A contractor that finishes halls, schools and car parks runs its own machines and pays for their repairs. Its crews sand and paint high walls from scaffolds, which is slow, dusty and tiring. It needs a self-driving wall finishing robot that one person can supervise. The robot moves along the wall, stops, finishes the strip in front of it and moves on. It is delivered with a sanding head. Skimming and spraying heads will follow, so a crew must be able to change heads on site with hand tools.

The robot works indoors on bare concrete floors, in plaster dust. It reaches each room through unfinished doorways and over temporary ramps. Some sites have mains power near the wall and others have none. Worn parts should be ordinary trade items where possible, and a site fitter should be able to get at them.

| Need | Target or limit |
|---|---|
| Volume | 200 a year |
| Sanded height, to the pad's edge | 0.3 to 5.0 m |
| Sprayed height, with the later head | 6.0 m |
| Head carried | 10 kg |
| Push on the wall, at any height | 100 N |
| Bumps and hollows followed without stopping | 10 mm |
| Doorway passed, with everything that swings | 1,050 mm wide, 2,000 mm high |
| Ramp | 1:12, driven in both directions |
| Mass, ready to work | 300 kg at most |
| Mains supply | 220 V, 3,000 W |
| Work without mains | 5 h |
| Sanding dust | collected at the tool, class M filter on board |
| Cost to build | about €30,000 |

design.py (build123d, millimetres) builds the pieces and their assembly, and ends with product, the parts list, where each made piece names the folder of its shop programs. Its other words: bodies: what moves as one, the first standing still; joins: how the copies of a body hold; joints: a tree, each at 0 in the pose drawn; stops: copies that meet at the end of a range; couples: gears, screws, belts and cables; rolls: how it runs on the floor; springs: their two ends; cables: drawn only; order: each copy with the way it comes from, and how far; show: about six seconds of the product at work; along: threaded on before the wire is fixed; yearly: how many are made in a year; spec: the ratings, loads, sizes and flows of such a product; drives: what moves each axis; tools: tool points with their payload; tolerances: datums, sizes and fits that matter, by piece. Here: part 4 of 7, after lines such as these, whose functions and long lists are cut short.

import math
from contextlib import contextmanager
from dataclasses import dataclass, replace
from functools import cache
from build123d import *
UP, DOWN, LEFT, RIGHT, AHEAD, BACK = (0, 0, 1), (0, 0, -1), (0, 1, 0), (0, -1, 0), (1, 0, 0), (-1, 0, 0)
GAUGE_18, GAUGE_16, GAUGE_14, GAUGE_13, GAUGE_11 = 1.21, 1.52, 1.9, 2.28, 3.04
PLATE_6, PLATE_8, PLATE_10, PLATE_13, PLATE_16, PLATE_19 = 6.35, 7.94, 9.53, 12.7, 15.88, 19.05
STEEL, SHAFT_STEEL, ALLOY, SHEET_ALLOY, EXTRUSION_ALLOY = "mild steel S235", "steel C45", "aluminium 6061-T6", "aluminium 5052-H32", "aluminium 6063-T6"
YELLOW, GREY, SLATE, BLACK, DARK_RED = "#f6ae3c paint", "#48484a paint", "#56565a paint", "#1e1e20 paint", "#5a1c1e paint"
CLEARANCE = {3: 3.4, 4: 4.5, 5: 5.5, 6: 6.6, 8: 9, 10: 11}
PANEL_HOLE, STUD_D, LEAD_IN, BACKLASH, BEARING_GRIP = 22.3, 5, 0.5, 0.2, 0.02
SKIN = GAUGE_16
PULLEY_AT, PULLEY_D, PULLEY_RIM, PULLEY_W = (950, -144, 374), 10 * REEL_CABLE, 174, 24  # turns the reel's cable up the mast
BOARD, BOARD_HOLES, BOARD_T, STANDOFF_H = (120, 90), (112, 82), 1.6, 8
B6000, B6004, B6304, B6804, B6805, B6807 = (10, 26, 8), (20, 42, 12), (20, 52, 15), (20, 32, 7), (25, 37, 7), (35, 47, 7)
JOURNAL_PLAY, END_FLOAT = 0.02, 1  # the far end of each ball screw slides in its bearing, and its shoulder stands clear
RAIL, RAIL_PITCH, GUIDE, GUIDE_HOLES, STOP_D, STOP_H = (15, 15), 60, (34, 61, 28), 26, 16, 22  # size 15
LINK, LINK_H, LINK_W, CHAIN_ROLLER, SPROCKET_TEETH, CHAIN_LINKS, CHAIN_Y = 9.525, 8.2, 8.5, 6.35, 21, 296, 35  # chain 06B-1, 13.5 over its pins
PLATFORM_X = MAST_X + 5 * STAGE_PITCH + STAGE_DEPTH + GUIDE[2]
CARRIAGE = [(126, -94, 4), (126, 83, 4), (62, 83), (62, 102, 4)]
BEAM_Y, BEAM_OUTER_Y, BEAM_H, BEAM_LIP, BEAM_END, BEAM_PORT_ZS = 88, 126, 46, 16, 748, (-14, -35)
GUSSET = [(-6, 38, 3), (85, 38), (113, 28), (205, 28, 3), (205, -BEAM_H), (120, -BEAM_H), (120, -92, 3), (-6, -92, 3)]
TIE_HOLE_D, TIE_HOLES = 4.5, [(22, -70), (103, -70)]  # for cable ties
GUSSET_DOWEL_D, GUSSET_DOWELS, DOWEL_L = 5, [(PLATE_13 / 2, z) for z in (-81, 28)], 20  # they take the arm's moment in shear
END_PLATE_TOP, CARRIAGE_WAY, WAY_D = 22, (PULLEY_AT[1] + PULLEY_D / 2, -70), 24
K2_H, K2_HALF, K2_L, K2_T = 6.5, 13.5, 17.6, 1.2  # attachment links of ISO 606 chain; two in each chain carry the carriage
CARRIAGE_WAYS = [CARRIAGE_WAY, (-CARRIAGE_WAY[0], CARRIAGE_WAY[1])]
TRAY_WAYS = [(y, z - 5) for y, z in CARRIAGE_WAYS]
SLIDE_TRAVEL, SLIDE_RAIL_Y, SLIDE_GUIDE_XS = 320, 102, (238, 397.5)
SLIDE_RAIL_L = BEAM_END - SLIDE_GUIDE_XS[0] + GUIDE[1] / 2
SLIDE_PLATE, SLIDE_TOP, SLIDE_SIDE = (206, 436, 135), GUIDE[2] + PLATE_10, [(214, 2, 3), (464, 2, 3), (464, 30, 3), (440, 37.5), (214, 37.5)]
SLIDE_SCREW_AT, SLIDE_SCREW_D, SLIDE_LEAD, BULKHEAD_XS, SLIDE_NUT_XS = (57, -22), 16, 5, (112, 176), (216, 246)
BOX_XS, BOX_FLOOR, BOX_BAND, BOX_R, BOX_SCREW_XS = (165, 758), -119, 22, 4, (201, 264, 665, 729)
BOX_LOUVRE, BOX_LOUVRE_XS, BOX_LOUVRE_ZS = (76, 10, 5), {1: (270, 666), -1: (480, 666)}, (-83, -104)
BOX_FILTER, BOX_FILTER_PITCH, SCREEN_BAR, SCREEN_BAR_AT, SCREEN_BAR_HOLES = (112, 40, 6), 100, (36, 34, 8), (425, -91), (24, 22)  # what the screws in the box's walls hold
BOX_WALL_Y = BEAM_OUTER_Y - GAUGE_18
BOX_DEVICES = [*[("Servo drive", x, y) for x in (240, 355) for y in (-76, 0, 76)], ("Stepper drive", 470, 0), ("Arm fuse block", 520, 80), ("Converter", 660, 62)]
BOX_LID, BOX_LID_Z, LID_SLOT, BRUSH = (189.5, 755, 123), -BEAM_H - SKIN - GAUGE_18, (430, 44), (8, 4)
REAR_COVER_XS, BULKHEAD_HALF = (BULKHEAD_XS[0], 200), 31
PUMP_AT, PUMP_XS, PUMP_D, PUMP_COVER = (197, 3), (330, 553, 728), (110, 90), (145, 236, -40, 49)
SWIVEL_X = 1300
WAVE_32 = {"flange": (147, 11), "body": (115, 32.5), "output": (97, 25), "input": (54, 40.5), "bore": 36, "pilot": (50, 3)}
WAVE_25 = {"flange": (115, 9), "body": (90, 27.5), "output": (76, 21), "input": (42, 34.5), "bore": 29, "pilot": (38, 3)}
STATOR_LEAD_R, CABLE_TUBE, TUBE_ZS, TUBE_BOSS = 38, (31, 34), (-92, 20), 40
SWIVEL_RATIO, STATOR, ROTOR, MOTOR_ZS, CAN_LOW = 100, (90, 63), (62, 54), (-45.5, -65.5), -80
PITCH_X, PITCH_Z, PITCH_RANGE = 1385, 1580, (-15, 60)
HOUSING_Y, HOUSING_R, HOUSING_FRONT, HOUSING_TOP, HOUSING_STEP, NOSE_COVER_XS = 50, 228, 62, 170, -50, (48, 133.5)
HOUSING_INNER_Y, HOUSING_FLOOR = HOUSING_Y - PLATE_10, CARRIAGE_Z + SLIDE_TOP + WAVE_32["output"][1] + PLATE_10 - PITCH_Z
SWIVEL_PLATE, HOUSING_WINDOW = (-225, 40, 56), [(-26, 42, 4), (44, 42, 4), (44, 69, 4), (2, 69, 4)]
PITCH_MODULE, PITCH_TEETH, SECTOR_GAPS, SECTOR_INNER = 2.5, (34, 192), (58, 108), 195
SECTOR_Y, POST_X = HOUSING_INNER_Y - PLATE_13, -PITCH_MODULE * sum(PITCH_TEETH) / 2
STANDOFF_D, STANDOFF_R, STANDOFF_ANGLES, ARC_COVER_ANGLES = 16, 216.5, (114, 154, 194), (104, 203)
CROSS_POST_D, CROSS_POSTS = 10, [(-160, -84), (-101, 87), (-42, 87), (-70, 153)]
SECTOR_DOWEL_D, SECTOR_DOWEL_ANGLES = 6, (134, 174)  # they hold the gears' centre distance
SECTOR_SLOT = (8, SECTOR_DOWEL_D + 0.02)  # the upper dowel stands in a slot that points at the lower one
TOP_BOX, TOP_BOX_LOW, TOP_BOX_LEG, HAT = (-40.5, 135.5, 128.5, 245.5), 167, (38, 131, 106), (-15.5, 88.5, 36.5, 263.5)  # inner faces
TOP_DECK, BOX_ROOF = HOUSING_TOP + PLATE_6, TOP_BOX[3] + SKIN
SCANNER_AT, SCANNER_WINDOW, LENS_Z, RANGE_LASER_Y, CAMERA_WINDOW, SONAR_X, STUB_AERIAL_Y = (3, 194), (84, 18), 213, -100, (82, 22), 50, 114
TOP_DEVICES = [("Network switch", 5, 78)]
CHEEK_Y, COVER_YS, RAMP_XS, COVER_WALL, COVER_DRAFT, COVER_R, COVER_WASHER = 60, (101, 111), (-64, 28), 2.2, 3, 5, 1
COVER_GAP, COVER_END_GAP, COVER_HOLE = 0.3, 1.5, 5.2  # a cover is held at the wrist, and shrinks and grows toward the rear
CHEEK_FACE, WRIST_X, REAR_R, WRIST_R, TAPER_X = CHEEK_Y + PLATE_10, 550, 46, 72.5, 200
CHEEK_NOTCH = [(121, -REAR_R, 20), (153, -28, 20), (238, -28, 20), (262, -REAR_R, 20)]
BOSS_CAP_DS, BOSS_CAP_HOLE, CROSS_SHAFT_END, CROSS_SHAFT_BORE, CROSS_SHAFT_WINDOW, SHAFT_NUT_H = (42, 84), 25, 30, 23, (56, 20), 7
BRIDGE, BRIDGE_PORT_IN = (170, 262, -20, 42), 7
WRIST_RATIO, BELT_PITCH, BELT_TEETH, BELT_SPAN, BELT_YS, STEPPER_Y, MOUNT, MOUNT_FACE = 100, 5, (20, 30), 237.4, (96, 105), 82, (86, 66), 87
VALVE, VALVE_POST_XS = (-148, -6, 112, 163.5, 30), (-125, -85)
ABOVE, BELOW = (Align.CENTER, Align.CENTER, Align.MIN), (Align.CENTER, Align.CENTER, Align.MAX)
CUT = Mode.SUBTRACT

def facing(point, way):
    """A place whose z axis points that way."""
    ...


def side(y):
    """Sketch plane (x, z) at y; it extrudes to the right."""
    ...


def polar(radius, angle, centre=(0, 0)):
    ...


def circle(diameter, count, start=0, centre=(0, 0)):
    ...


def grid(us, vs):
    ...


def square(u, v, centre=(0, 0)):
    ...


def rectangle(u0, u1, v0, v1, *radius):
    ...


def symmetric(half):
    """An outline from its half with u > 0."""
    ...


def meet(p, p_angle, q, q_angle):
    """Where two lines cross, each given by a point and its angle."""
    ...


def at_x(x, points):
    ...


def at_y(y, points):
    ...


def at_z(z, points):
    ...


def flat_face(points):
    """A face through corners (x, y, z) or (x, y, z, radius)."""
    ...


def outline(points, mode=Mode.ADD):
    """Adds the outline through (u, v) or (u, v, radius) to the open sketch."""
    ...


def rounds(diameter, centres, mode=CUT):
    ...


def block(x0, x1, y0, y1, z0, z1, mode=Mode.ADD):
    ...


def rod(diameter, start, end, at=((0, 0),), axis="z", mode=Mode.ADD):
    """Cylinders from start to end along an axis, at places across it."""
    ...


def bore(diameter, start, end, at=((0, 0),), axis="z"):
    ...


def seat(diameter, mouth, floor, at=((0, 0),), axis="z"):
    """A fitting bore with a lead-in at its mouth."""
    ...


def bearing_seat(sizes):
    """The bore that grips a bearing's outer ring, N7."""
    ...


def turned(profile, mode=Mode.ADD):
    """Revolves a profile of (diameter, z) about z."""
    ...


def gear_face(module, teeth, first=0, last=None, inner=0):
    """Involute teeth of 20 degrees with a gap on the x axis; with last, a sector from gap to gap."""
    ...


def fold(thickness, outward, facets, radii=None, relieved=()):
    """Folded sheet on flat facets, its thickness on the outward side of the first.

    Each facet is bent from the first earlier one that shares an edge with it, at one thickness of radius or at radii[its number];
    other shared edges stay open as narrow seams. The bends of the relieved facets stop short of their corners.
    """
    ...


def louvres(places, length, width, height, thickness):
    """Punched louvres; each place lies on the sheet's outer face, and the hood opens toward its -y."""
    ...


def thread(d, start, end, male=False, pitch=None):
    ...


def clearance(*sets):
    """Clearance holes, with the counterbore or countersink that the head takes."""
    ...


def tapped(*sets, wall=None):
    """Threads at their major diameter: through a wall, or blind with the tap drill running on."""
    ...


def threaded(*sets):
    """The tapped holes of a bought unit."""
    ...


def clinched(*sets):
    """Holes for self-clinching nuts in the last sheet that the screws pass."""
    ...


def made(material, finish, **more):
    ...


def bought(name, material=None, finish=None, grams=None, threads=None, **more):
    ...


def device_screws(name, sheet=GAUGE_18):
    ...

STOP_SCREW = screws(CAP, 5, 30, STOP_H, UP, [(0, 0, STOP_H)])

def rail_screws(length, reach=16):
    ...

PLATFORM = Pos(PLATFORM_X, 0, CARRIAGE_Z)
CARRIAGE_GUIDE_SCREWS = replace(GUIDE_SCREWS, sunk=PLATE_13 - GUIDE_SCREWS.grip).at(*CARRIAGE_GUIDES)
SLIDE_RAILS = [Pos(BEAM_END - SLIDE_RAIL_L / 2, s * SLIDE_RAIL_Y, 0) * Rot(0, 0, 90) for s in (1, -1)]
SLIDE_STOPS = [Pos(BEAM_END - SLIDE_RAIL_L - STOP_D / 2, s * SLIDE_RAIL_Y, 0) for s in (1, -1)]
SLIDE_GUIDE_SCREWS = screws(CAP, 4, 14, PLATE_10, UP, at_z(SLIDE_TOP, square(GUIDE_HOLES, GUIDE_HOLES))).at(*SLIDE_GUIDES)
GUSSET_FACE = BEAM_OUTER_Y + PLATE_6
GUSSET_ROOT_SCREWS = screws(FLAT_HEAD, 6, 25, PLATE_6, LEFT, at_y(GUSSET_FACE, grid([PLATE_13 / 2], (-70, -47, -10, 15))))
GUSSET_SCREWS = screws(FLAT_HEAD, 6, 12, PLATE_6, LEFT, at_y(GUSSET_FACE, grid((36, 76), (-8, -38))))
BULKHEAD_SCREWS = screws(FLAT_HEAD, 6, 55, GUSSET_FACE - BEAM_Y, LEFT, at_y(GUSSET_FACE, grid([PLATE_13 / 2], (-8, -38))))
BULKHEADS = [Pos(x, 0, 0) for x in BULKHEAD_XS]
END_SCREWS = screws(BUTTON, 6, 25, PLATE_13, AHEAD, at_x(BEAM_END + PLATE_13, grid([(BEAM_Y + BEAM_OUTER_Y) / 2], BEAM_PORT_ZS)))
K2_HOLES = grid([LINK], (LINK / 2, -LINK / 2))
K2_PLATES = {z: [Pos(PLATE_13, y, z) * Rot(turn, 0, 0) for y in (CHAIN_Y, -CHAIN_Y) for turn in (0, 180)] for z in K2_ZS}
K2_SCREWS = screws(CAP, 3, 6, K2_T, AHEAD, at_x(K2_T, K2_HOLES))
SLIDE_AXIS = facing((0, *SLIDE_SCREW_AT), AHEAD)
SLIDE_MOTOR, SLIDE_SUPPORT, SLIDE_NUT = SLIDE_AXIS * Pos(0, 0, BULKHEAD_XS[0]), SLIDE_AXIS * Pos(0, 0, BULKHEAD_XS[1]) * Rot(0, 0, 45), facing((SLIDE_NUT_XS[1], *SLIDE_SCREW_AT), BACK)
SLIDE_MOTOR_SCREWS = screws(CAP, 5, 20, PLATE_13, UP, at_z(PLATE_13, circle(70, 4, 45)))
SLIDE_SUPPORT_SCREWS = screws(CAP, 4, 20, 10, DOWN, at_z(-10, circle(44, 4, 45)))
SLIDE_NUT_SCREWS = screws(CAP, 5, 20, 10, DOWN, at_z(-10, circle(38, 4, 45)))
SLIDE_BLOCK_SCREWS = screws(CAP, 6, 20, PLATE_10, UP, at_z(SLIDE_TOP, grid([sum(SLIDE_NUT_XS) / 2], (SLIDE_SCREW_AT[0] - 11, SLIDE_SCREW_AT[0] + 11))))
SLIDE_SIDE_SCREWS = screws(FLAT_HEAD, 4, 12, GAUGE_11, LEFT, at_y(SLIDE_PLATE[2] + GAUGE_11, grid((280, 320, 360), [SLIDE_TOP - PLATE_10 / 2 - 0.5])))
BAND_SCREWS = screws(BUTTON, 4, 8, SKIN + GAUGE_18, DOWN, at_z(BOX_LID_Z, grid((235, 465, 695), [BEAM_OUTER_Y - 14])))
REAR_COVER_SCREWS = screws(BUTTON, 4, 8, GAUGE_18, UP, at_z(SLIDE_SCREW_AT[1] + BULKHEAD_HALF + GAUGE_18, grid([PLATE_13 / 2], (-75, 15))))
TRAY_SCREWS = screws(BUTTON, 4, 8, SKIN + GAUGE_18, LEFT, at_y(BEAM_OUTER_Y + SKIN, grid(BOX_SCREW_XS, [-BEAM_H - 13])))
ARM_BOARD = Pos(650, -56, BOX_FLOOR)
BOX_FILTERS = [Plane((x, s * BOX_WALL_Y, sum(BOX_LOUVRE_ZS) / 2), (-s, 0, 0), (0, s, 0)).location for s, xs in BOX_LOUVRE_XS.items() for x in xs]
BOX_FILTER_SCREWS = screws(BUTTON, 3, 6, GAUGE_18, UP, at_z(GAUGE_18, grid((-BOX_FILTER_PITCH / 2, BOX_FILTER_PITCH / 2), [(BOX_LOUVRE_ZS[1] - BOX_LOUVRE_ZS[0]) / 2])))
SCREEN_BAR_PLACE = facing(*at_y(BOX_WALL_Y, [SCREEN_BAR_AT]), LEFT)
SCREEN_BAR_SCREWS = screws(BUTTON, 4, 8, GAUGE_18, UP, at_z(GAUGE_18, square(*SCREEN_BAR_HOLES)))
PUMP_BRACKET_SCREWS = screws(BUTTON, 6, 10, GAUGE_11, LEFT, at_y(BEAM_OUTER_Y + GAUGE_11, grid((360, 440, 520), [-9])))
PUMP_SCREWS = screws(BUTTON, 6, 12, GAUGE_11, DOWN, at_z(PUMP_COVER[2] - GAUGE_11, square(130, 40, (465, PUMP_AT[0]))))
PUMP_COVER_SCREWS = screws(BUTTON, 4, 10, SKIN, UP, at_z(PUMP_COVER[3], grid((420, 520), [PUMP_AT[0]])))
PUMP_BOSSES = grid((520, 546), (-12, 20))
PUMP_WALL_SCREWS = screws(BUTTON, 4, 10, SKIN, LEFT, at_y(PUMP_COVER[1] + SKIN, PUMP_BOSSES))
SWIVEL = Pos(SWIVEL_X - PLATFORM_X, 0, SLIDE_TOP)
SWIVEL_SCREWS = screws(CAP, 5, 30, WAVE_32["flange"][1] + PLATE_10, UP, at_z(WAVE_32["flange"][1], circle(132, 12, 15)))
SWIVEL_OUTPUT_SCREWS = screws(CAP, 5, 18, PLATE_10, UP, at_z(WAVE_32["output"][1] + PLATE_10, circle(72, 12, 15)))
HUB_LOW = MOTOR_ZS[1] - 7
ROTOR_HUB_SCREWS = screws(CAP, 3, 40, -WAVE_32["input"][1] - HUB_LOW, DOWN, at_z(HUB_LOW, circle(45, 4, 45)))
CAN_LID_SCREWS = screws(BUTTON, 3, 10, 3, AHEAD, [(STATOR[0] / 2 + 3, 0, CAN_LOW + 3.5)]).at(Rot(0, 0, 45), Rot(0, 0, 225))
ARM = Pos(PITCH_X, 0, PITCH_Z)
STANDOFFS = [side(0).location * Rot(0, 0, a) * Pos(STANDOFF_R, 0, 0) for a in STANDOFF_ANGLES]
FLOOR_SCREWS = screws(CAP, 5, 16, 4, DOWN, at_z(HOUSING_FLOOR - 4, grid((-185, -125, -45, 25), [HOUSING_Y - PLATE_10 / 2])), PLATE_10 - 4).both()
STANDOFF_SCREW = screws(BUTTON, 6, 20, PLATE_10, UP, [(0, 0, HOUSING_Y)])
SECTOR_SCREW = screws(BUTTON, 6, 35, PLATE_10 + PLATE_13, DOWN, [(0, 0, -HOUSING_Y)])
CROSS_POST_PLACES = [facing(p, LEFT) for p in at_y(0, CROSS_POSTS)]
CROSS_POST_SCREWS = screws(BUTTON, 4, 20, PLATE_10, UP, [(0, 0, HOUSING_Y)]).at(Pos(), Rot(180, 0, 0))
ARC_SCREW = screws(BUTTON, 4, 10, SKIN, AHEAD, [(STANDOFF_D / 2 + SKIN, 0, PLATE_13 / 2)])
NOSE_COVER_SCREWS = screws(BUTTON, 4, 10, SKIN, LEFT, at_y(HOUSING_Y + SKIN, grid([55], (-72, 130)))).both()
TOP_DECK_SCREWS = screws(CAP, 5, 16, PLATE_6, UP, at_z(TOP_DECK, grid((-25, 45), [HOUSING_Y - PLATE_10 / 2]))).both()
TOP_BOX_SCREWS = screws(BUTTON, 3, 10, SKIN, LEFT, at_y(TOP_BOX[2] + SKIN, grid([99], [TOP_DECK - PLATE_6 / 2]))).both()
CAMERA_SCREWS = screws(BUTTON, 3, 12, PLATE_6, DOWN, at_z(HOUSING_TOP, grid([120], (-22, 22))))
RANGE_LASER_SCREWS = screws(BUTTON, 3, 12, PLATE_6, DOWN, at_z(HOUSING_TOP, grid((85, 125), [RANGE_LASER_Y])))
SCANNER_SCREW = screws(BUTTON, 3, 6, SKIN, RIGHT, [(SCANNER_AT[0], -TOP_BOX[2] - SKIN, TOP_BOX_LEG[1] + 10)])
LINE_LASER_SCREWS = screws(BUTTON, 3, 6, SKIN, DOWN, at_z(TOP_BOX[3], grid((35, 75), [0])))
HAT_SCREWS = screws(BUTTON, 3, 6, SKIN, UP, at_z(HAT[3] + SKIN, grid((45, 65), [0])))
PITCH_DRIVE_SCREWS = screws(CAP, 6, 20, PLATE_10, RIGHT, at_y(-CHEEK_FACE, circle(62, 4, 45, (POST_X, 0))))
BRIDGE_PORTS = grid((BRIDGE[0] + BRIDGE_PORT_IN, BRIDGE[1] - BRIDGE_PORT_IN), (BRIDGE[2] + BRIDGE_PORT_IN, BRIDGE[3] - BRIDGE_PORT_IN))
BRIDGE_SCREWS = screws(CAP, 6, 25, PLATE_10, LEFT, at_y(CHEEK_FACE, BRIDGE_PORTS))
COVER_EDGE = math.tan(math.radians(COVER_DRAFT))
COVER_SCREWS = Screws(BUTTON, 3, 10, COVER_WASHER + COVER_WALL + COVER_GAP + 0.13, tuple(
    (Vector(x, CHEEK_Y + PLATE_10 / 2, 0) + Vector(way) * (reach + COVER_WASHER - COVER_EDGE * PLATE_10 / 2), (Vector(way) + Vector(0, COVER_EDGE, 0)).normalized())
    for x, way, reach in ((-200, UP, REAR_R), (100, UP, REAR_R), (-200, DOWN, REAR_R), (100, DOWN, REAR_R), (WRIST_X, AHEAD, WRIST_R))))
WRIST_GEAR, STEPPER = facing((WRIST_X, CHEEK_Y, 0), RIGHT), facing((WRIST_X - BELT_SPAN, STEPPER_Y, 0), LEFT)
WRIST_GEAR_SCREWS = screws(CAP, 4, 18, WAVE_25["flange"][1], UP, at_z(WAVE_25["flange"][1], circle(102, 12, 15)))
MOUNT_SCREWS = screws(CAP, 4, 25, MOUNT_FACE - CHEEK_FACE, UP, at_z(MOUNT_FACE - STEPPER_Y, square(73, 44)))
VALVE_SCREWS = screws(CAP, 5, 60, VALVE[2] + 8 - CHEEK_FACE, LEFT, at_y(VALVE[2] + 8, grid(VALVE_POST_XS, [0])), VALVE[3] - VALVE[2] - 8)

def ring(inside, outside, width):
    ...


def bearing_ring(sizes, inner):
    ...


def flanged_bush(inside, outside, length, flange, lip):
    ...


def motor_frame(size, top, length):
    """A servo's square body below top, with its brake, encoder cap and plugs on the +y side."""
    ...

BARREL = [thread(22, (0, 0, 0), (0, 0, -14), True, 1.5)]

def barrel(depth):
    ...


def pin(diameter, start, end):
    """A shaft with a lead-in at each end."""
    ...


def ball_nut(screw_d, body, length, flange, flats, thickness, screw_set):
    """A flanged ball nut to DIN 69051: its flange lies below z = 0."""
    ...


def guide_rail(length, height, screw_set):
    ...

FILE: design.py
# ---- Platform


@made(ALLOY, SLATE)
def make_carriage_plate():
    with BuildPart() as plate:
        with BuildSketch(Plane.YZ):
            outline(symmetric(CARRIAGE))
            rounds(WAY_D, CARRIAGE_WAYS)
        extrude(amount=PLATE_13)
        clearance(CARRIAGE_GUIDE_SCREWS)
        tapped(GUSSET_ROOT_SCREWS.both())
        for s in (1, -1):
            bore(GUSSET_DOWEL_D, s * BEAM_OUTER_Y, s * (GUSSET_FACE - DOWEL_L - 3), GUSSET_DOWELS, "y")
            with Locations(*[facing(p, (0, s, 0)) for p in at_y(s * (GUSSET_FACE - DOWEL_L - 3), GUSSET_DOWELS)]):
                Cone(0, GUSSET_DOWEL_D / 2, 0.3 * GUSSET_DOWEL_D, align=BELOW, mode=CUT)
        tapped(*[K2_SCREWS.at(*places) for places in K2_PLATES.values()])
    return plate.part


PLUG_AXIS, PLUG_END = PLATFORM_X - PULLEY_AT[0], 23


@bought("angled hybrid connector with cable clamp, M22 barrel: 2 x 60 A, Ethernet and 6 signal poles", "zinc", "nickel", 130, [thread(22, (0, 0, 0), (0, 0, -PLATE_13 - 7), True, 1.5)])
def make_supply_plug():
    with BuildPart() as plug:
        rod(22, 0, -PLATE_13 - 7)
        block(-12, 12, -15, 14, 0, 2 * PLUG_AXIS)
        rod(22, 0, PLUG_END, [(0, PLUG_AXIS)], "y")
    return plug.part


def dowel(diameter):
    with BuildPart() as steel:
        pin(diameter, 0, DOWEL_L)
    return steel.part


@bought(f"ISO2338 {GUSSET_DOWEL_D}x{DOWEL_L}")
def make_gusset_dowel():
    return dowel(GUSSET_DOWEL_D)


@bought("push-in cord grip for a 24 hole and a 7 cable", "rubber", "black rubber", 7)
def make_hoist_cord_grip():
    return flanged_bush(7.3, WAY_D, PLATE_13, WAY_D + 4, 2)


@bought("push-in grommet for a 24 hole", "rubber", "black rubber", 0.7)
def make_tray_grommet():
    return flanged_bush(WAY_D - 3, WAY_D, GAUGE_18, WAY_D + 4, 1.5)


@bought("K2 attachment plate of a 06B-1 outer link, two holes of 3.5", "steel", "grey steel", 3)
def make_attachment_plate():
    """A pair is riveted on the two pins of one link, and travels with the chain; the chain is drawn as a standing loop between them"""
    inner, outer = LINK_W / 2 + 0.05, LINK_W / 2 + 0.05 + K2_T
    with BuildPart() as plate:
        with BuildSketch():
            outline([(0, inner, K2_T + 0.5), (K2_H + LINK_H / 2, inner), (K2_H + LINK_H / 2, outer), (K2_T, outer, 0.5), (K2_T, K2_HALF), (0, K2_HALF)])
        extrude(amount=K2_L / 2, both=True)
        fillet(plate.edges().filter_by(Axis.Y).group_by(Axis.X)[-1], 4)
        rod(3.3, outer, outer + 0.8, grid([K2_H], (LINK / 2, -LINK / 2)), "y")  # the pins' ends
        bore(3.5, 0, K2_T, K2_HOLES, "x")
    return plate.part


@cache
def beam_section():
    y0, y1, middle = BEAM_Y, BEAM_OUTER_Y, (BEAM_Y + BEAM_OUTER_Y) / 2
    with BuildSketch() as section:
        outline([(y0, 0, 1), (y0, -BEAM_H, 1), (y1, -BEAM_H, 1), (y1, BEAM_LIP, 1), (y1 - 4, BEAM_LIP, 1), (y1 - 4, 0)])
        for z in (1, -21, -26):  # grooves in the outer face
            outline([(y1 + 1, z + 2.5), (y1 - 1.5, z), (y1 + 1, z - 2.5)], CUT)
        outline(rectangle(y0 + 3, y1 - 6, 4 - BEAM_H, -5, 1), CUT)
        for z in BEAM_PORT_ZS:  # screw ports on ribs
            outline(rectangle(middle, y1 - 5, z - 1.25, z + 1.25))
            rounds(9, [(middle, z)], Mode.ADD)
            rounds(5, [(middle, z)])
    return section.sketch


def beam(*more):
    with BuildPart() as profile:
        extrude(Plane.YZ.offset(PLATE_13) * beam_section(), amount=BEAM_END - PLATE_13, dir=AHEAD)
        with Locations(*END_SCREWS.places(END_SCREWS.grip)):
            Cylinder(3, 15, align=BELOW, mode=CUT)
        tapped(rail_screws(SLIDE_RAIL_L).at(SLIDE_RAILS[0]), STOP_SCREW.at(SLIDE_STOPS[0]), wall=5)
        tapped(BAND_SCREWS, wall=4)
        tapped(GUSSET_SCREWS, *more, wall=6)
        clearance(BULKHEAD_SCREWS.at(*BULKHEADS))
    return profile.part


@made(ALLOY, SLATE)
def make_left_beam():
    return beam(PUMP_BRACKET_SCREWS)


@made(ALLOY, SLATE)
def make_right_beam():
    return mirror(beam(), Plane.XZ)


@made(ALLOY, SLATE)
def make_left_gusset():
    with BuildPart() as plate:
        with BuildSketch(side(GUSSET_FACE)):
            outline(GUSSET)
        extrude(amount=PLATE_6)
        clearance(GUSSET_ROOT_SCREWS, GUSSET_SCREWS, BULKHEAD_SCREWS.at(*BULKHEADS))
        bore(GUSSET_DOWEL_D, BEAM_OUTER_Y, GUSSET_FACE, GUSSET_DOWELS, "y")
        bore(TIE_HOLE_D, BEAM_OUTER_Y, GUSSET_FACE, TIE_HOLES, "y")
    return plate.part


@made(ALLOY, SLATE)
def make_right_gusset():
    return mirror(make_left_gusset(), Plane.XZ)


def bulkhead(pilot):
    block(0, PLATE_13, -BEAM_Y, BEAM_Y, SLIDE_SCREW_AT[1] - BULKHEAD_HALF, SLIDE_SCREW_AT[1] + BULKHEAD_HALF)
    seat(pilot, 0, PLATE_13, [SLIDE_SCREW_AT], "x")
    tapped(BULKHEAD_SCREWS.both(), REAR_COVER_SCREWS)


@made(ALLOY, SLATE)
def make_motor_bulkhead():
    with BuildPart() as plate:
        bulkhead(50)
        clearance(SLIDE_MOTOR_SCREWS.at(SLIDE_AXIS))
        tapped(BULKHEAD_SCREWS, wall=20)  # these run out into the pilot
    return plate.part


@made(ALLOY, SLATE)
def make_bearing_bulkhead():
    with BuildPart() as plate:
        bulkhead(36)
        tapped(SLIDE_SUPPORT_SCREWS.at(BULKHEADS[1].inverse() * SLIDE_SUPPORT), wall=PLATE_13)
    return plate.part


@made(SHEET_ALLOY, SLATE)
def make_rear_cover():
    with BuildPart() as cover:
        with BuildSketch(Plane.XY.offset(SLIDE_SCREW_AT[1] + BULKHEAD_HALF)):
            outline(rectangle(*REAR_COVER_XS, -BEAM_Y, BEAM_Y, 2))
        extrude(amount=GAUGE_18)
        clearance(REAR_COVER_SCREWS.at(*BULKHEADS))
    return cover.part


@made(ALLOY, SLATE)
def make_end_plate():
    with BuildPart() as plate:
        block(BEAM_END, BEAM_END + PLATE_13, -BEAM_OUTER_Y, BEAM_OUTER_Y, -BEAM_H, END_PLATE_TOP)
        seat(bearing_seat(B6000), BEAM_END, BEAM_END + B6000[2], [SLIDE_SCREW_AT], "x")
        bore(20, BEAM_END, BEAM_END + PLATE_13, [SLIDE_SCREW_AT], "x")
        clearance(END_SCREWS.both())
    return plate.part


@bought("BEARING 6000")
def make_end_outer_ring():
    return bearing_ring(B6000, False)


@bought("BEARING 6000")
def make_end_inner_ring():
    return bearing_ring(B6000, True)


@bought(f"profile rail, size 15, {SLIDE_RAIL_L:.0f} long", "bearing steel", "blackened steel", 780)
def make_slide_rail():
    return guide_rail(SLIDE_RAIL_L, RAIL[1], rail_screws(SLIDE_RAIL_L))


SLIDE_DRIVE = "servo motor 48 V 200 W, 60 frame, with absolute encoder"


@bought(SLIDE_DRIVE, "aluminium", BLACK, 750, SLIDE_MOTOR_SCREWS.threads())
def make_slide_motor():
    with BuildPart() as case:
        motor_frame(60, 0, 84)
        rod(49.97, 0, 3)
        bore(14.1, -20, 3)
        bore(24.1, -20, -9.9)
        threaded(SLIDE_MOTOR_SCREWS)
    return case.part


@bought(SLIDE_DRIVE, "alloy steel", "bright steel", 80)
def make_slide_motor_shaft():
    with BuildPart() as shaft:
        rod(14, -10, 28)
        rod(24, -19.9, -10)
    return shaft.part


@bought("jaw coupling 30 x 30, clamp hubs, bores 14 and 10, 7 Nm", "aluminium", "aluminium", 45)
def make_slide_coupling():
    with BuildPart() as coupling:
        turned([(14, 15), (30, 15), (30, 45), (10, 45), (10, 29), (14, 29)])
    return coupling.part


SLIDE_BALL_SCREW = "ball screw 16 x 5, with flanged nut"
SLIDE_LOCK = [(0, 0, -19), (0, 0, -11)]


@bought(SLIDE_BALL_SCREW, "alloy steel", "bright steel", 850, [thread(12, *SLIDE_LOCK, True, 1)])
def make_slide_screw():
    end = BEAM_END - BULKHEAD_XS[1]
    with BuildPart() as spindle:
        rod(SLIDE_SCREW_D, 17, end - END_FLOAT)
        rod(B6000[0] - JOURNAL_PLAY, end - END_FLOAT, end + B6000[2] + 1)
        rod(12, -19, 17)
        rod(B6000[0], -33, -19)
    return spindle.part


@bought(SLIDE_BALL_SCREW, "alloy steel", "bright steel", 190)
def make_slide_nut():
    return ball_nut(SLIDE_SCREW_D, 28, 50, 48, 40, 10, SLIDE_NUT_SCREWS)


SLIDE_BEARING = "fixed support unit FK12, two angular contact bearings, with seals and lock nut"


@bought(SLIDE_BEARING, "steel", "blackened steel", 190)
def make_slide_support():
    with BuildPart() as case:
        with BuildSketch():
            RectangleRounded(44, 44, 6)
        extrude(amount=-SLIDE_SUPPORT_SCREWS.grip)
        rod(35.97, 0, 17)
        bore(19.1, -10, 17)
        bore(26.1, -4.1, 12.1)
        clearance(SLIDE_SUPPORT_SCREWS)
    return case.part


@bought(SLIDE_BEARING, "bearing steel", "bright steel", 60, [thread(12, *SLIDE_LOCK, pitch=1)])
def make_slide_support_ring():
    with BuildPart() as sleeve:
        rod(19, -19, 17)
        rod(26, -4, 12)
        bore(12, -19, 17)
    return sleeve.part


@made(ALLOY, "aluminium")
def make_slide_nut_block():
    y, z = SLIDE_SCREW_AT
    with BuildPart() as housing:
        block(*SLIDE_NUT_XS, y - 20, y + 20, z - 20, GUIDE[2])
        seat(28, SLIDE_NUT_XS[1], SLIDE_NUT_XS[0], [SLIDE_SCREW_AT], "x")
        tapped(SLIDE_NUT_SCREWS.at(SLIDE_NUT), SLIDE_BLOCK_SCREWS)
    return housing.part

@made(ALLOY, SLATE)
def make_slide_plate():
    with BuildPart() as plate:
        block(*SLIDE_PLATE[:2], -SLIDE_PLATE[2], SLIDE_PLATE[2], GUIDE[2], SLIDE_TOP)
        seat(WAVE_32["body"][0], SLIDE_TOP, GUIDE[2], [(SWIVEL.position.X, 0)])
        clearance(SLIDE_GUIDE_SCREWS, SLIDE_BLOCK_SCREWS, SWIVEL_SCREWS.at(SWIVEL))
        tapped(SLIDE_SIDE_SCREWS.both())
    return plate.part


@made(SHEET_ALLOY, SLATE)
def make_left_slide_guard():
    with BuildPart() as plate:
        with BuildSketch(side(SLIDE_PLATE[2] + GAUGE_11)):
            outline(SLIDE_SIDE)
        extrude(amount=GAUGE_11)
        clearance(SLIDE_SIDE_SCREWS)
    return plate.part


@made(SHEET_ALLOY, SLATE)
def make_right_slide_guard():
    return mirror(make_left_slide_guard(), Plane.XZ)


@made(SHEET_ALLOY, YELLOW)
def make_left_box_band():
    (x0, x1), top, low = BOX_XS, -BEAM_H - SKIN, -BEAM_H - BOX_BAND
    front = at_x(x1, rectangle(0.2, BEAM_OUTER_Y, low, top))  # the band is parted in the middle
    ledge = at_z(top, rectangle(x0 + 45, x1 - 25, BEAM_OUTER_Y, BEAM_OUTER_Y - 22))
    with BuildPart() as band:
        add(fold(SKIN, LEFT, [at_y(BEAM_OUTER_Y, rectangle(x0, x1, low, top)), front, ledge], {1: BOX_R}))
        clearance(BAND_SCREWS, TRAY_SCREWS)
    return band.part


@made(SHEET_ALLOY, YELLOW)
def make_right_box_band():
    return mirror(make_left_box_band(), Plane.XZ)


@made(SHEET_ALLOY, YELLOW)
def make_box_tray():
    x0, x1, y, floor, top = BOX_XS[0], BOX_XS[1] - 6, BOX_WALL_Y, BOX_FLOOR + GAUGE_18, -BEAM_H - 5
    walls = [*[at_y(s * y, rectangle(x0, x1, floor, top)) for s in (1, -1)], *[at_x(x, rectangle(-y, y, floor, top)) for x in (x0, x1)]]
    with BuildPart() as tray:
        add(fold(GAUGE_18, DOWN, [at_z(floor, rectangle(x0, x1, -y, y)), *walls]))
        louvres([Plane((x, s * BEAM_OUTER_Y, z), (-s, 0, 0), (0, s, 0)).location for s, xs in BOX_LOUVRE_XS.items() for x, z in grid(xs, BOX_LOUVRE_ZS)], *BOX_LOUVRE, GAUGE_18)
        bore(WAY_D, x0 - 2, x0, TRAY_WAYS, "x")
        clinched(TRAY_SCREWS.both())
        clearance(BOX_FILTER_SCREWS.at(*BOX_FILTERS), SCREEN_BAR_SCREWS.at(SCREEN_BAR_PLACE))
        clearance(*[device_screws(name).at(Pos(x, y, floor)) for name, x, y in BOX_DEVICES])
        with Locations(ARM_BOARD):
            bore(4.2, 0, 2, square(*BOARD_HOLES))
    return tray.part


@bought(f"vent filter {BOX_FILTER[0]} x {BOX_FILTER[1]}, G3 mat in a frame with two M3 inserts", "ABS", "black plastic", 14, BOX_FILTER_SCREWS.threads())
def make_louvre_filter():
    """Only the frame is drawn"""
    length, height, depth = BOX_FILTER
    with BuildPart() as frame:
        with BuildSketch():
            RectangleRounded(length, height, 3)
            RectangleRounded(BOX_LOUVRE[0] + 8, height - 6, 2, mode=CUT)
        extrude(amount=-depth)
        threaded(BOX_FILTER_SCREWS)
    return frame.part


@bought("screen terminal block for 8 cable screens", "brass", "nickel", 40, SCREEN_BAR_SCREWS.threads())
def make_screen_bar():
    length, height, depth = SCREEN_BAR
    with BuildPart() as bar:
        Box(length, height, depth, align=BELOW)
        threaded(SCREEN_BAR_SCREWS)
    return bar.part


LID_SLOT_AT = SWIVEL * Pos(SLIDE_TRAVEL / 2, 0, BOX_LID_Z - SLIDE_TOP)


@made(SHEET_ALLOY, SLATE)
def make_box_lid():
    x0, x1, y = BOX_LID
    with BuildPart() as lid:
        with BuildSketch(Plane.XY.offset(BOX_LID_Z)):
            outline(rectangle(x0, x1, -y, y, 4))
            with Locations((LID_SLOT_AT.position.X, 0)):  # the swivel's cables run in it
                SlotOverall(*LID_SLOT, mode=CUT)
        extrude(amount=GAUGE_18)
        clearance(BAND_SCREWS.both())
    return lid.part


@bought(f"brush seal for a slot of {LID_SLOT[0]} x {LID_SLOT[1]}, self-adhesive frame", "PA6", "black plastic", 45)
def make_slot_brush():
    """Its bristles close the slot and part round the cables; only its frame is drawn"""
    with BuildPart() as frame:
        with BuildSketch():
            SlotOverall(LID_SLOT[0] + 2 * BRUSH[0], LID_SLOT[1] + 2 * BRUSH[0])
            SlotOverall(*LID_SLOT, mode=CUT)
        extrude(amount=-BRUSH[1])
    return frame.part


@made(SHEET_ALLOY, SLATE)
def make_pump_bracket():
    y, z = BEAM_OUTER_Y + GAUGE_11, PUMP_COVER[2] - GAUGE_11
    xs = (PUMP_XS[0] + 5, PUMP_XS[1] - 5)
    with BuildPart() as bracket:
        add(fold(GAUGE_11, DOWN, [at_z(PUMP_COVER[2], rectangle(*xs, y, PUMP_COVER[1] - 4)), at_y(y, rectangle(*xs, PUMP_COVER[2], 0))]))
        clearance(PUMP_BRACKET_SCREWS, PUMP_SCREWS)
    return bracket.part


@bought("putty feed pump with 48 V 200 W servo", "stainless steel", "stainless steel", 4200, [*PUMP_SCREWS.threads(), *PUMP_COVER_SCREWS.threads(), *PUMP_WALL_SCREWS.threads()])
def make_feed_pump():
    (y, z), (x0, x1, x2), (barrel_d, nose_d) = PUMP_AT, PUMP_XS, PUMP_D
    with BuildPart() as pump:
        block(x0 + 45, x1, y - 33, y + 33, PUMP_COVER[2], PUMP_COVER[3] - SKIN)
        with Locations(facing((0, y, z), AHEAD)):
            add(Solid.revolve(flat_face([(d / 2, 0, x) for d, x in [(0, x1), (barrel_d, x1), (barrel_d, x1 + 62), (nose_d, x1 + 66), (nose_d, x2 - 38), (26, x2 - 18), (26, x2 - 8), (16, x2 - 8), (16, x2), (0, x2)]]), 360, Axis.Z))
        rod(10, y, PUMP_COVER[1], PUMP_BOSSES, "y")
        threaded(PUMP_SCREWS, PUMP_COVER_SCREWS, PUMP_WALL_SCREWS)
    return pump.part


@made(SHEET_ALLOY, YELLOW)
def make_pump_cover():
    (x0, x1), (y0, y1, low, top) = (PUMP_XS[0], PUMP_XS[1] - 0.5), (*PUMP_COVER[:2], PUMP_COVER[2] + 1, PUMP_COVER[3] - SKIN)
    with BuildPart() as cover:
        add(fold(SKIN, UP, [at_z(top, rectangle(x0, x1, y0, y1)), *[at_y(y, rectangle(x0, x1, z, top)) for y, z in ((y0, 0), (y1, low))], at_x(x0, rectangle(y0, y1, low + 22, top))]))  # a short inner wall
        clearance(PUMP_COVER_SCREWS, PUMP_WALL_SCREWS)
    return cover.part


# ---- Swivel


def wave_case(sizes, screw_set):
    """The fixed part of a hollow strain wave unit, on its flange's seat, with its output toward +z."""
    (flange, thickness), (body, depth), (output, _) = sizes["flange"], sizes["body"], sizes["output"]
    hub = sizes["input"][0] + 0.1
    with BuildPart() as case:
        turned([(hub, -depth), (body - 0.03, -depth), (body - 0.03, 0), (flange, 0), (flange, thickness), (output + 0.1, thickness), (output + 0.1, 7.9), (output + 6.1, 7.9), (output + 6.1, 1.9), (output + 0.1, 1.9), (output + 0.1, -0.1), (hub, -0.1)])
        clearance(screw_set)
    return case.part


def wave_output(sizes, screw_set):
    (output, face), hub, (pilot, proud) = sizes["output"], sizes["input"][0] + 0.1, sizes["pilot"]
    with BuildPart() as ring_gear:
        turned([(hub, 0), (output, 0), (output, 2), (output + 6, 2), (output + 6, 7.8), (output, 7.8), (output, face), (pilot - 0.03, face), (pilot - 0.03, face + proud), (sizes["bore"], face + proud), (sizes["bore"], 8.1), (hub, 8.1)])
        threaded(screw_set)
    return ring_gear.part


def wave_input(sizes, screw_set):
    hub, end = sizes["input"]
    with BuildPart() as generator:
        turned([(sizes["bore"], -end), (hub - 0.02, -end), (hub - 0.02, 8), (sizes["bore"], 8)])
        threaded(screw_set)
    return generator.part


SWIVEL_GEAR = f"strain wave gear unit, hollow, size 32, {SWIVEL_RATIO}:1, 137 Nm, crossed roller bearing and seals"


@bought(SWIVEL_GEAR, "alloy steel", "blackened steel", 3060)
def make_swivel_gear_case():
    return wave_case(WAVE_32, SWIVEL_SCREWS)


@bought(SWIVEL_GEAR, "alloy steel", "bright steel", 900, SWIVEL_OUTPUT_SCREWS.threads())
def make_swivel_gear_output():
    return wave_output(WAVE_32, SWIVEL_OUTPUT_SCREWS)


@bought(SWIVEL_GEAR, "alloy steel", "bright steel", 400, ROTOR_HUB_SCREWS.threads())
def make_swivel_wave_generator():
    return wave_input(WAVE_32, ROTOR_HUB_SCREWS)


@made(ALLOY, "aluminium")
def make_motor_can():
    body, step, top = WAVE_32["body"][0], -WAVE_32["body"][1] - 1, -PLATE_10
    with BuildPart() as can:
        turned([(body, top), (144, top), (144, top - 10), (body + 7, top - 10), (body + 7, step - 3), (STATOR[0] + 6, step - 3), (STATOR[0] + 6, CAN_LOW), (STATOR[0], CAN_LOW), (STATOR[0], MOTOR_ZS[0]), (STATOR[0] - 6, MOTOR_ZS[0]), (STATOR[0] - 6, step), (body, step)])
        seat(body, top, step)  # pilots the stator on the gear's body
        seat(STATOR[0], CAN_LOW, MOTOR_ZS[0])
        tapped(SWIVEL_SCREWS, wall=10)
        with Locations(*CAN_LID_SCREWS.places()):
            Cylinder(CLEARANCE[3] / 2, 2 * CAN_LID_SCREWS.grip, align=BELOW, mode=CUT)
    return can.part


@made(ALLOY, "aluminium")
def make_rotor_hub():
    pilot, top = WAVE_32["input"][0], -WAVE_32["input"][1]
    with BuildPart() as hub:
        turned([(WAVE_32["bore"], top + 5), (ROTOR[1] + 6, top + 5), (ROTOR[1] + 6, MOTOR_ZS[0]), (ROTOR[1] - 0.05, MOTOR_ZS[0]), (ROTOR[1] - 0.05, HUB_LOW + LEAD_IN), (ROTOR[1] - 1, HUB_LOW), (WAVE_32["bore"], HUB_LOW)])
        seat(pilot, top + 5, top)  # pilots the rotor on the wave generator
        clearance(ROTOR_HUB_SCREWS)
    return hub.part


SWIVEL_MOTOR, SWIVEL_ENCODER = "frameless motor 90 x 20, 48 V, 1.8 Nm", "multi-turn absolute magnetic ring encoder, bore 54, 5 V"


@bought(SWIVEL_MOTOR, "steel", "copper", 420)
def make_swivel_stator():
    return ring(STATOR[1], STATOR[0] - 0.05, MOTOR_ZS[0] - MOTOR_ZS[1])


@bought(SWIVEL_MOTOR, "steel", "blackened steel", 110)
def make_swivel_rotor():
    return ring(ROTOR[1], ROTOR[0], MOTOR_ZS[0] - MOTOR_ZS[1])


@bought(SWIVEL_ENCODER, "FR4", "green plastic", 20)
def make_encoder_reader():
    with BuildPart() as reader:
        add(ring(STATOR[1], STATOR[0] - 0.05, 3))
        bore(8, 0, 3, [(STATOR_LEAD_R, 0)])
    return reader.part


@bought(SWIVEL_ENCODER, "steel", "blackened steel", 15)
def make_encoder_ring():
    return ring(ROTOR[1], ROTOR[0], 3)


@made("acetal (POM)", "black plastic")
def make_can_lid():
    with BuildPart() as lid:
        grip, low = CABLE_TUBE[1] - 0.1, TUBE_ZS[0] - CAN_LOW
        turned([(grip, low), (TUBE_BOSS, low), (TUBE_BOSS, -2), (STATOR[0] + 6, -2), (STATOR[0] + 6, 0), (STATOR[0] - 0.2, 0), (STATOR[0] - 0.2, 6.5), (STATOR[0] - 1.2, 7), (64, 7), (64, 3), (grip, 3)])
        bore(8, -2, 7, circle(2 * STATOR_LEAD_R, 2))
        tapped(CAN_LID_SCREWS.at(Pos(0, 0, -CAN_LOW)))
    return lid.part


@made(ALLOY, "aluminium")
def make_cable_tube():
    """It stands still in the motor's shaft and keeps the cables off it"""
    (inside, outside), (low, top) = CABLE_TUBE, TUBE_ZS
    with BuildPart() as tube:
        turned([(inside + 1, low), (outside - 1, low), (outside, low + LEAD_IN), (outside, top - LEAD_IN), (outside - 1, top), (inside + 1, top), (inside, top - LEAD_IN), (inside, low + LEAD_IN)])
    return tube.part


# ---- Pitch housing


@made(ALLOY, SLATE)
def make_swivel_plate():
    with BuildPart() as plate:
        with BuildSketch(Plane.XY.offset(HOUSING_FLOOR)):
            outline(rectangle(*SWIVEL_PLATE[:2], -SWIVEL_PLATE[2], SWIVEL_PLATE[2], 6))
        extrude(amount=-PLATE_10)
        seat(WAVE_32["pilot"][0], HOUSING_FLOOR - PLATE_10, HOUSING_FLOOR, [(SWIVEL_X - PITCH_X, 0)])
        clearance(FLOOR_SCREWS, SWIVEL_OUTPUT_SCREWS.at(ARM.inverse() * PLATFORM * SWIVEL))
    return plate.part


SECTOR_DOWELS = [polar(STANDOFF_R, a) for a in SECTOR_DOWEL_ANGLES]


def housing_side(dowelled):
    with BuildPart() as plate:
        with BuildSketch(side(HOUSING_Y)):
            Circle(HOUSING_R)
            outline(rectangle(-HOUSING_R, HOUSING_STEP, HOUSING_FLOOR, HOUSING_R), Mode.INTERSECT)
            outline(rectangle(HOUSING_STEP, HOUSING_FRONT, HOUSING_FLOOR, HOUSING_TOP))
            outline(HOUSING_WINDOW, CUT)
            rounds(B6807[1] - 4, [(0, 0)])
        extrude(amount=PLATE_10)
        seat(bearing_seat(B6807), HOUSING_Y, HOUSING_Y - B6807[2], axis="y")
        clearance(SECTOR_SCREW.at(*STANDOFFS), CROSS_POST_SCREWS.some(0, 1).at(*CROSS_POST_PLACES))
        tapped(FLOOR_SCREWS, TOP_DECK_SCREWS)
        tapped(NOSE_COVER_SCREWS, wall=PLATE_10)
        if dowelled:
            bore(SECTOR_DOWEL_D, HOUSING_INNER_Y, HOUSING_Y, SECTOR_DOWELS, "y")
    return plate.part


@made(ALLOY, SLATE)
def make_left_housing_side():
    return housing_side(dowelled=True)


@made(ALLOY, SLATE)
def make_right_housing_side():
    return mirror(housing_side(dowelled=False), Plane.XZ)


@bought(f"ISO2338 {SECTOR_DOWEL_D}x{DOWEL_L}")
def make_sector_dowel():
    return dowel(SECTOR_DOWEL_D)


@bought("deep groove ball bearing 6807-2RS, 35 x 47 x 7", "bearing steel", "bright steel", 16)
def make_pitch_outer_ring():
    return bearing_ring(B6807, False)


@bought("deep groove ball bearing 6807-2RS, 35 x 47 x 7", "bearing steel", "bright steel", 10)
def make_pitch_inner_ring():
    return bearing_ring(B6807, True)


def sector_slot():
    upper, lower = SECTOR_DOWELS
    with BuildSketch(mode=Mode.PRIVATE) as slot:
        with Locations(upper):
            SlotOverall(*SECTOR_SLOT, math.degrees(math.atan2(lower[1] - upper[1], lower[0] - upper[0])))
    return slot.sketch


@made(SHAFT_STEEL, "blackened steel")
def make_sector():
    with BuildPart() as gear:
        extrude(gear_face(PITCH_MODULE, PITCH_TEETH[1], *SECTOR_GAPS, SECTOR_INNER), amount=PLATE_13, dir=UP)
        bore(CLEARANCE[6], 0, PLATE_13, [polar(STANDOFF_R, a) for a in STANDOFF_ANGLES])
        bore(SECTOR_DOWEL_D, 0, PLATE_13, SECTOR_DOWELS[1:])
        extrude(sector_slot(), amount=PLATE_13, dir=UP, mode=CUT)
    return gear.part


@made(ALLOY, "aluminium")
def make_housing_standoff():
    with BuildPart() as post:
        rod(STANDOFF_D, -SECTOR_Y, HOUSING_INNER_Y)
        tapped(STANDOFF_SCREW, SECTOR_SCREW)
        tapped(ARC_SCREW, wall=STANDOFF_D)
    return post.part


@made(ALLOY, "aluminium")
def make_cross_post():
    with BuildPart() as post:
        rod(CROSS_POST_D, -HOUSING_INNER_Y, HOUSING_INNER_Y)
        tapped(CROSS_POST_SCREWS)
    return post.part


ARC_R, ARC_WIDTH = STANDOFF_R + STANDOFF_D / 2, HOUSING_INNER_Y + SECTOR_Y - 0.6


@made(SHEET_ALLOY, GREY)
def make_arc_cover():
    with BuildPart() as cover:
        with BuildSketch(Plane.XZ.rotated((0, 0, ARC_COVER_ANGLES[0]))):
            outline(rectangle(ARC_R, ARC_R + SKIN, (PLATE_13 - ARC_WIDTH) / 2, (PLATE_13 + ARC_WIDTH) / 2))
        revolve(axis=Axis.Z, revolution_arc=ARC_COVER_ANGLES[1] - ARC_COVER_ANGLES[0])
        clearance(replace(ARC_SCREW, grip=2 * SKIN).at(*[side(0).location.inverse() * place for place in STANDOFFS]))
    return cover.part


@made(SHEET_ALLOY, SLATE)
def make_nose_cover():
    (x0, x1), zs = NOSE_COVER_XS, (HOUSING_FLOOR + 3, HOUSING_TOP - 0.5)
    with BuildPart() as cover:
        add(fold(SKIN, AHEAD, [at_x(x1, rectangle(-HOUSING_Y, HOUSING_Y, *zs)), *[at_y(s * HOUSING_Y, rectangle(x0, x1, *zs)) for s in (1, -1)]]))
        clearance(NOSE_COVER_SCREWS)
    return cover.part


@made(ALLOY, BLACK)
def make_top_deck():
    x0, x1, y, _ = TOP_BOX
    with BuildPart() as plate:
        with BuildSketch(Plane.XY.offset(HOUSING_TOP)):
            outline([(x0 + 0.5, y, 4), (x0 + 0.5, 3 - TOP_BOX_LEG[2], 3), (30, 3 - TOP_BOX_LEG[2], 3), (30, -y), (x1 - 0.5, -y, 4), (x1 - 0.5, y, 4)])
            rounds(40, [(10, 0)])
        extrude(amount=PLATE_6)
        clearance(TOP_DECK_SCREWS, CAMERA_SCREWS, RANGE_LASER_SCREWS, *[device_screws(name, PLATE_6).at(Pos(u, v, TOP_DECK)) for name, u, v in TOP_DEVICES])
        tapped(TOP_BOX_SCREWS)
    return plate.part


@made(SHEET_ALLOY, YELLOW)
def make_top_box():
    (x0, x1, y, top), low, (leg_x, leg_low, leg_y) = TOP_BOX, TOP_BOX_LOW, TOP_BOX_LEG
    right = at_y(-y, [(x0, top), (x1, top), (x1, low), (leg_x, low), (leg_x, leg_low, 3), (x0, leg_low)])
    returns = [at_x(x0, rectangle(-y, -leg_y, leg_low, top - 6)), at_x(x0, rectangle(y, STUB_AERIAL_Y - 14, TOP_DECK + 4, top - 6))]
    with BuildPart() as box:
        add(fold(SKIN, UP, [at_z(top, rectangle(x0, x1, -y, y)), at_x(x1, rectangle(-y, y, low, top)), right, at_y(y, rectangle(x0, x1, low, top)), *returns]))
        with BuildSketch(side(-y)):
            with Locations(SCANNER_AT):
                SlotOverall(SCANNER_WINDOW[0] + 0.4, SCANNER_WINDOW[1] + 0.4, 90)
        extrude(amount=SKIN, mode=CUT)
        with BuildSketch(Plane.YZ.offset(x1)):
            with Locations((0, LENS_Z)):
                RectangleRounded(*CAMERA_WINDOW, 4)
            rounds(14, [(RANGE_LASER_Y, LENS_Z)], Mode.ADD)
        extrude(amount=SKIN, mode=CUT)
        bore(PANEL_HOLE, y, y + SKIN, [(SONAR_X, LENS_Z)], "y")
        bore(12.3, x0, x0 - SKIN, [(STUB_AERIAL_Y, LENS_Z)], "x")
        bore(14, top, top + SKIN, [(10, 0)])
        clearance(TOP_BOX_SCREWS, SCANNER_SCREW, LINE_LASER_SCREWS)
    return box.part


@made(SHEET_ALLOY, YELLOW)
def make_hat():
    x0, x1, y, top = HAT
    walls = [*[at_y(s * y, rectangle(x0, x1, BOX_ROOF, top)) for s in (1, -1)], *[at_x(x, rectangle(-y, y, BOX_ROOF, top)) for x in (x0, x1)]]
    with BuildPart() as hat:
        add(fold(SKIN, UP, [at_z(top, rectangle(x0, x1, -y, y)), *walls]))
        bore(8, x1, x1 + SKIN, [(0, BOX_ROOF + 7)], "x")
        clearance(HAT_SCREWS)
    return hat.part


@bought("depth camera, 24 V 3 W, Ethernet", "aluminium", "#30343c plastic", 160, CAMERA_SCREWS.threads())
def make_camera():
    with BuildPart() as case:
        block(105, TOP_BOX[1] - 0.5, -46, 46, TOP_DECK, LENS_Z + 16)
        threaded(CAMERA_SCREWS)
    return case.part


@bought("laser distance sensor, 24 V 2 W, CAN", "PC", "black plastic", 90, RANGE_LASER_SCREWS.threads())
def make_range_laser():
    with BuildPart() as case:
        block(75, TOP_BOX[1] - 0.5, RANGE_LASER_Y - 12, RANGE_LASER_Y + 12, TOP_DECK, LENS_Z + 12)
        threaded(RANGE_LASER_SCREWS)
    return case.part


@bought("line laser, 24 V 1 W", "aluminium", "black plastic", 50, [*LINE_LASER_SCREWS.threads(), *HAT_SCREWS.threads()])
def make_line_laser():
    with BuildPart() as case:
        block(26, HAT[1] - 2, -15, 15, BOX_ROOF, HAT[3])
        threaded(LINE_LASER_SCREWS, HAT_SCREWS)
    return case.part


@bought("stereo camera bar, 24 V 3 W, Ethernet", "aluminium", "#606064 plastic", 130, SCANNER_SCREW.threads())
def make_side_camera():
    (x, z), y = SCANNER_AT, -TOP_BOX[2]
    with BuildPart() as case:
        block(x - 18, x + 18, y, y + 22, TOP_BOX_LEG[1] + 4, z + 46)
        with BuildSketch(side(y)):
            with Locations(SCANNER_AT):
                SlotOverall(*SCANNER_WINDOW, 90)
        extrude(amount=SKIN)
        bore(6, y - SKIN, y - 1, [(x, z + k * 17) for k in (-1.5, -0.5, 0.5, 1.5)], "y")  # lenses
        threaded(SCANNER_SCREW)
    return case.part


@bought("ultrasonic distance sensor M22, 24 V 1 W", "brass", "nickel", 45, BARREL)
def make_sonar():
    with BuildPart() as sensor:
        barrel(30)
        turned([(0, 0), (26, 0), (26, 4), (18, 4), (18, 16), (0, 16)])
    return sensor.part


@bought("stub aerial for the tablet's link, M12", "brass", "nickel", 35, [thread(12, (0, 0, 0), (0, 0, -15), True)])
def make_stub_aerial():
    with BuildPart() as aerial:
        turned([(0, -15), (12, -15), (12, 0), (17, 0), (17, 14), (11, 16), (11, 30), (15, 32), (15, 44, 3), (0, 44)])
    return aerial.part


# ---- Arm

SHAFT_NUT_THREAD = (CHEEK_FACE, CHEEK_FACE + SHAFT_NUT_H + 1)


@made(SHAFT_STEEL, "bright steel", threads=[thread(CROSS_SHAFT_END, *at_z(s * SHAFT_NUT_THREAD[0], [(0, 0)]), *at_z(s * SHAFT_NUT_THREAD[1], [(0, 0)]), True, 1.5) for s in (1, -1)])
def make_cross_shaft():
    end, d = SHAFT_NUT_THREAD[1], CROSS_SHAFT_END
    half = [(CROSS_SHAFT_BORE, end), (d - 2, end), (d, end - 1), (d, CHEEK_Y), (B6807[0] - 1, CHEEK_Y), (B6807[0], CHEEK_Y - LEAD_IN)]
    with BuildPart() as shaft:
        turned([*half, *[(d, -z) for d, z in reversed(half)]])
        with BuildSketch(Plane.YZ):  # the cables come in here
            SlotOverall(*CROSS_SHAFT_WINDOW, 90)
        extrude(amount=-B6807[0], mode=CUT)
    return shaft.part


@bought("lock nut KM6, M30 x 1.5", "steel", "blackened steel", 43, [thread(CROSS_SHAFT_END, (0, 0, 0), (0, 0, SHAFT_NUT_H), pitch=1.5)])
def make_shaft_nut():
    with BuildPart() as nut:
        turned([(CROSS_SHAFT_END, 0), (45, 0), (45, SHAFT_NUT_H), (CROSS_SHAFT_END, SHAFT_NUT_H)])
        with PolarLocations(22.5, 4):
            Box(4, 5, 2 * SHAFT_NUT_H, mode=CUT)
    return nut.part


@made(STEEL, "bright steel")
def make_pitch_spacer():
    return ring(B6807[0] + 0.1, 38.5, CHEEK_Y - HOUSING_Y)


def cheek_outline(inset=0, short=0):
    def tangent(x, z):
        turn = math.atan2(-z, WRIST_X - x) + math.copysign(math.asin(WRIST_R / math.hypot(WRIST_X - x, z)), z)
        return (*meet((x, z), math.degrees(turn), (WRIST_X + WRIST_R, 0), 90), WRIST_R)

    rear = [(POST_X - REAR_R + short, s * REAR_R, REAR_R) for s in (1, -1)]
    with BuildSketch(mode=Mode.PRIVATE) as shape:
        outline([*rear, *CHEEK_NOTCH, tangent(*CHEEK_NOTCH[-1][:2]), tangent(TAPER_X, REAR_R), (TAPER_X, REAR_R, 400)])
        if inset:
            offset(amount=-inset)
    return shape.sketch


def cheek_plate():
    extrude(side(CHEEK_FACE) * cheek_outline(COVER_WALL + COVER_EDGE * PLATE_10 + COVER_GAP, COVER_END_GAP), amount=PLATE_10, dir=RIGHT)
    seat(CROSS_SHAFT_END + 0.05, CHEEK_Y, CHEEK_FACE, axis="y")
    clearance(BRIDGE_SCREWS)
    tapped(COVER_SCREWS)


def cheek_bearing_seat(x, sizes):
    bore(sizes[1] - 4, CHEEK_Y, CHEEK_FACE, [(x, 0)], "y")
    seat(bearing_seat(sizes), CHEEK_Y, CHEEK_Y + sizes[2], [(x, 0)], "y")

@made(ALLOY, YELLOW)
def make_left_cheek():
    with BuildPart() as plate:
        cheek_plate()
        cheek_bearing_seat(POST_X, B6804)
        seat(WAVE_25["body"][0], CHEEK_Y, CHEEK_FACE, [(WRIST_X, 0)], "y")
        with BuildSketch(Plane(STEPPER)):
            RectangleRounded(62, 58, 6)
        extrude(amount=CHEEK_Y - STEPPER_Y, mode=CUT)
        tapped(WRIST_GEAR_SCREWS.at(WRIST_GEAR), MOUNT_SCREWS.at(STEPPER), VALVE_SCREWS, wall=PLATE_10)
    return plate.part


@made(ALLOY, YELLOW)
def make_right_cheek():
    with BuildPart() as plate:
        cheek_plate()
        cheek_bearing_seat(WRIST_X, B6805)
        seat(40, CHEEK_Y, CHEEK_FACE, [(POST_X, 0)], "y")
        clearance(PITCH_DRIVE_SCREWS.right())
    return mirror(plate.part, Plane.XZ)


@cache
def cover_form(inset):
    """The left cover's outer shape, or the shape so far inside it."""
    rear, front = (y - inset for y in COVER_YS)
    with BuildPart(mode=Mode.PRIVATE) as form:
        extrude(side(CHEEK_Y) * cheek_outline(inset), amount=front - CHEEK_Y, dir=LEFT, taper=COVER_DRAFT)
        with BuildSketch():
            outline([(2 * POST_X, rear), (RAMP_XS[0], rear), (RAMP_XS[1], front), (2 * POST_X, front)])
        extrude(amount=WRIST_R, both=True, mode=CUT)
        rim = [e for e in form.edges() if e.bounding_box().min.Y > rear - 0.01 and (e.bounding_box().size.X > 0.01 or e.center().X not in RAMP_XS)]
        fillet([e for e in rim if e.bounding_box().size.X > 0.01], COVER_R - inset)
    return form.part


def cheek_cover(valve):
    with BuildPart() as cover:
        add(cover_form(0))
        add(cover_form(COVER_WALL), mode=CUT)
        bore(BOSS_CAP_HOLE, COVER_YS[0] - 5, COVER_YS[1], [(POST_X, 0), (WRIST_X, 0)], "y")
        if valve:
            bore(15, COVER_YS[0] - 5, COVER_YS[1], grid((*VALVE_POST_XS, sum(VALVE_POST_XS) / 2), [0]), "y")
        with Locations(*COVER_SCREWS.places(COVER_WASHER)):
            Cylinder(COVER_HOLE / 2, 3 * COVER_WALL, mode=CUT)
    return cover.part


@made("ABS", YELLOW)
def make_left_cheek_cover():
    return cheek_cover(valve=True)


@made("ABS", YELLOW)
def make_right_cheek_cover():
    return mirror(cheek_cover(valve=False), Plane.XZ)


@bought("sealing washer 3 x 9 x 1, captive on its screw", "rubber", "black rubber", 0.1)
def make_cover_washer():
    return ring(3, 9, COVER_WASHER)


def boss_cap(diameter):
    with BuildPart() as cap:
        turned([(0, -COVER_WALL), (BOSS_CAP_HOLE - 0.2, -COVER_WALL), (BOSS_CAP_HOLE - 0.2, 0), (diameter, 0), (diameter, 1.2), (diameter - 1.6, 2), (0, 2)])
    return cap.part


@made("ABS", "#38383a plastic")
def make_rear_boss_cap():
    return boss_cap(BOSS_CAP_DS[0])


@made("ABS", "#38383a plastic")
def make_wrist_boss_cap():
    return boss_cap(BOSS_CAP_DS[1])


@cache
def bridge_section():
    x0, x1, z0, z1 = BRIDGE
    with BuildSketch() as section:
        outline(rectangle(*BRIDGE, 3))
        outline(rectangle(x0 + 3, x1 - 3, z0 + 3, z1 - 3, 1), CUT)
        with Locations(*BRIDGE_PORTS):
            RectangleRounded(11, 11, 2)
            Circle(2.5, mode=CUT)
    return section.sketch


@made(ALLOY, BLACK)
def make_bridge():
    with BuildPart() as profile:
        extrude(side(CHEEK_Y) * bridge_section(), amount=2 * CHEEK_Y, dir=RIGHT)
        with Locations(*BRIDGE_SCREWS.both().places(PLATE_10)):
            Cylinder(3, 18, align=BELOW, mode=CUT)
    return profile.part


PITCH_DRIVE = "servo gear motor 48 V 400 W, bevel planetary 40:1, with brake and absolute encoder"
PINION_AXIS = side(0).location * Pos(POST_X, 0, 0) * Rot(0, 0, 180 / PITCH_TEETH[0])
PITCH_WASHER_SEAT = facing((0, 0, -CHEEK_Y - B6804[2]), DOWN)
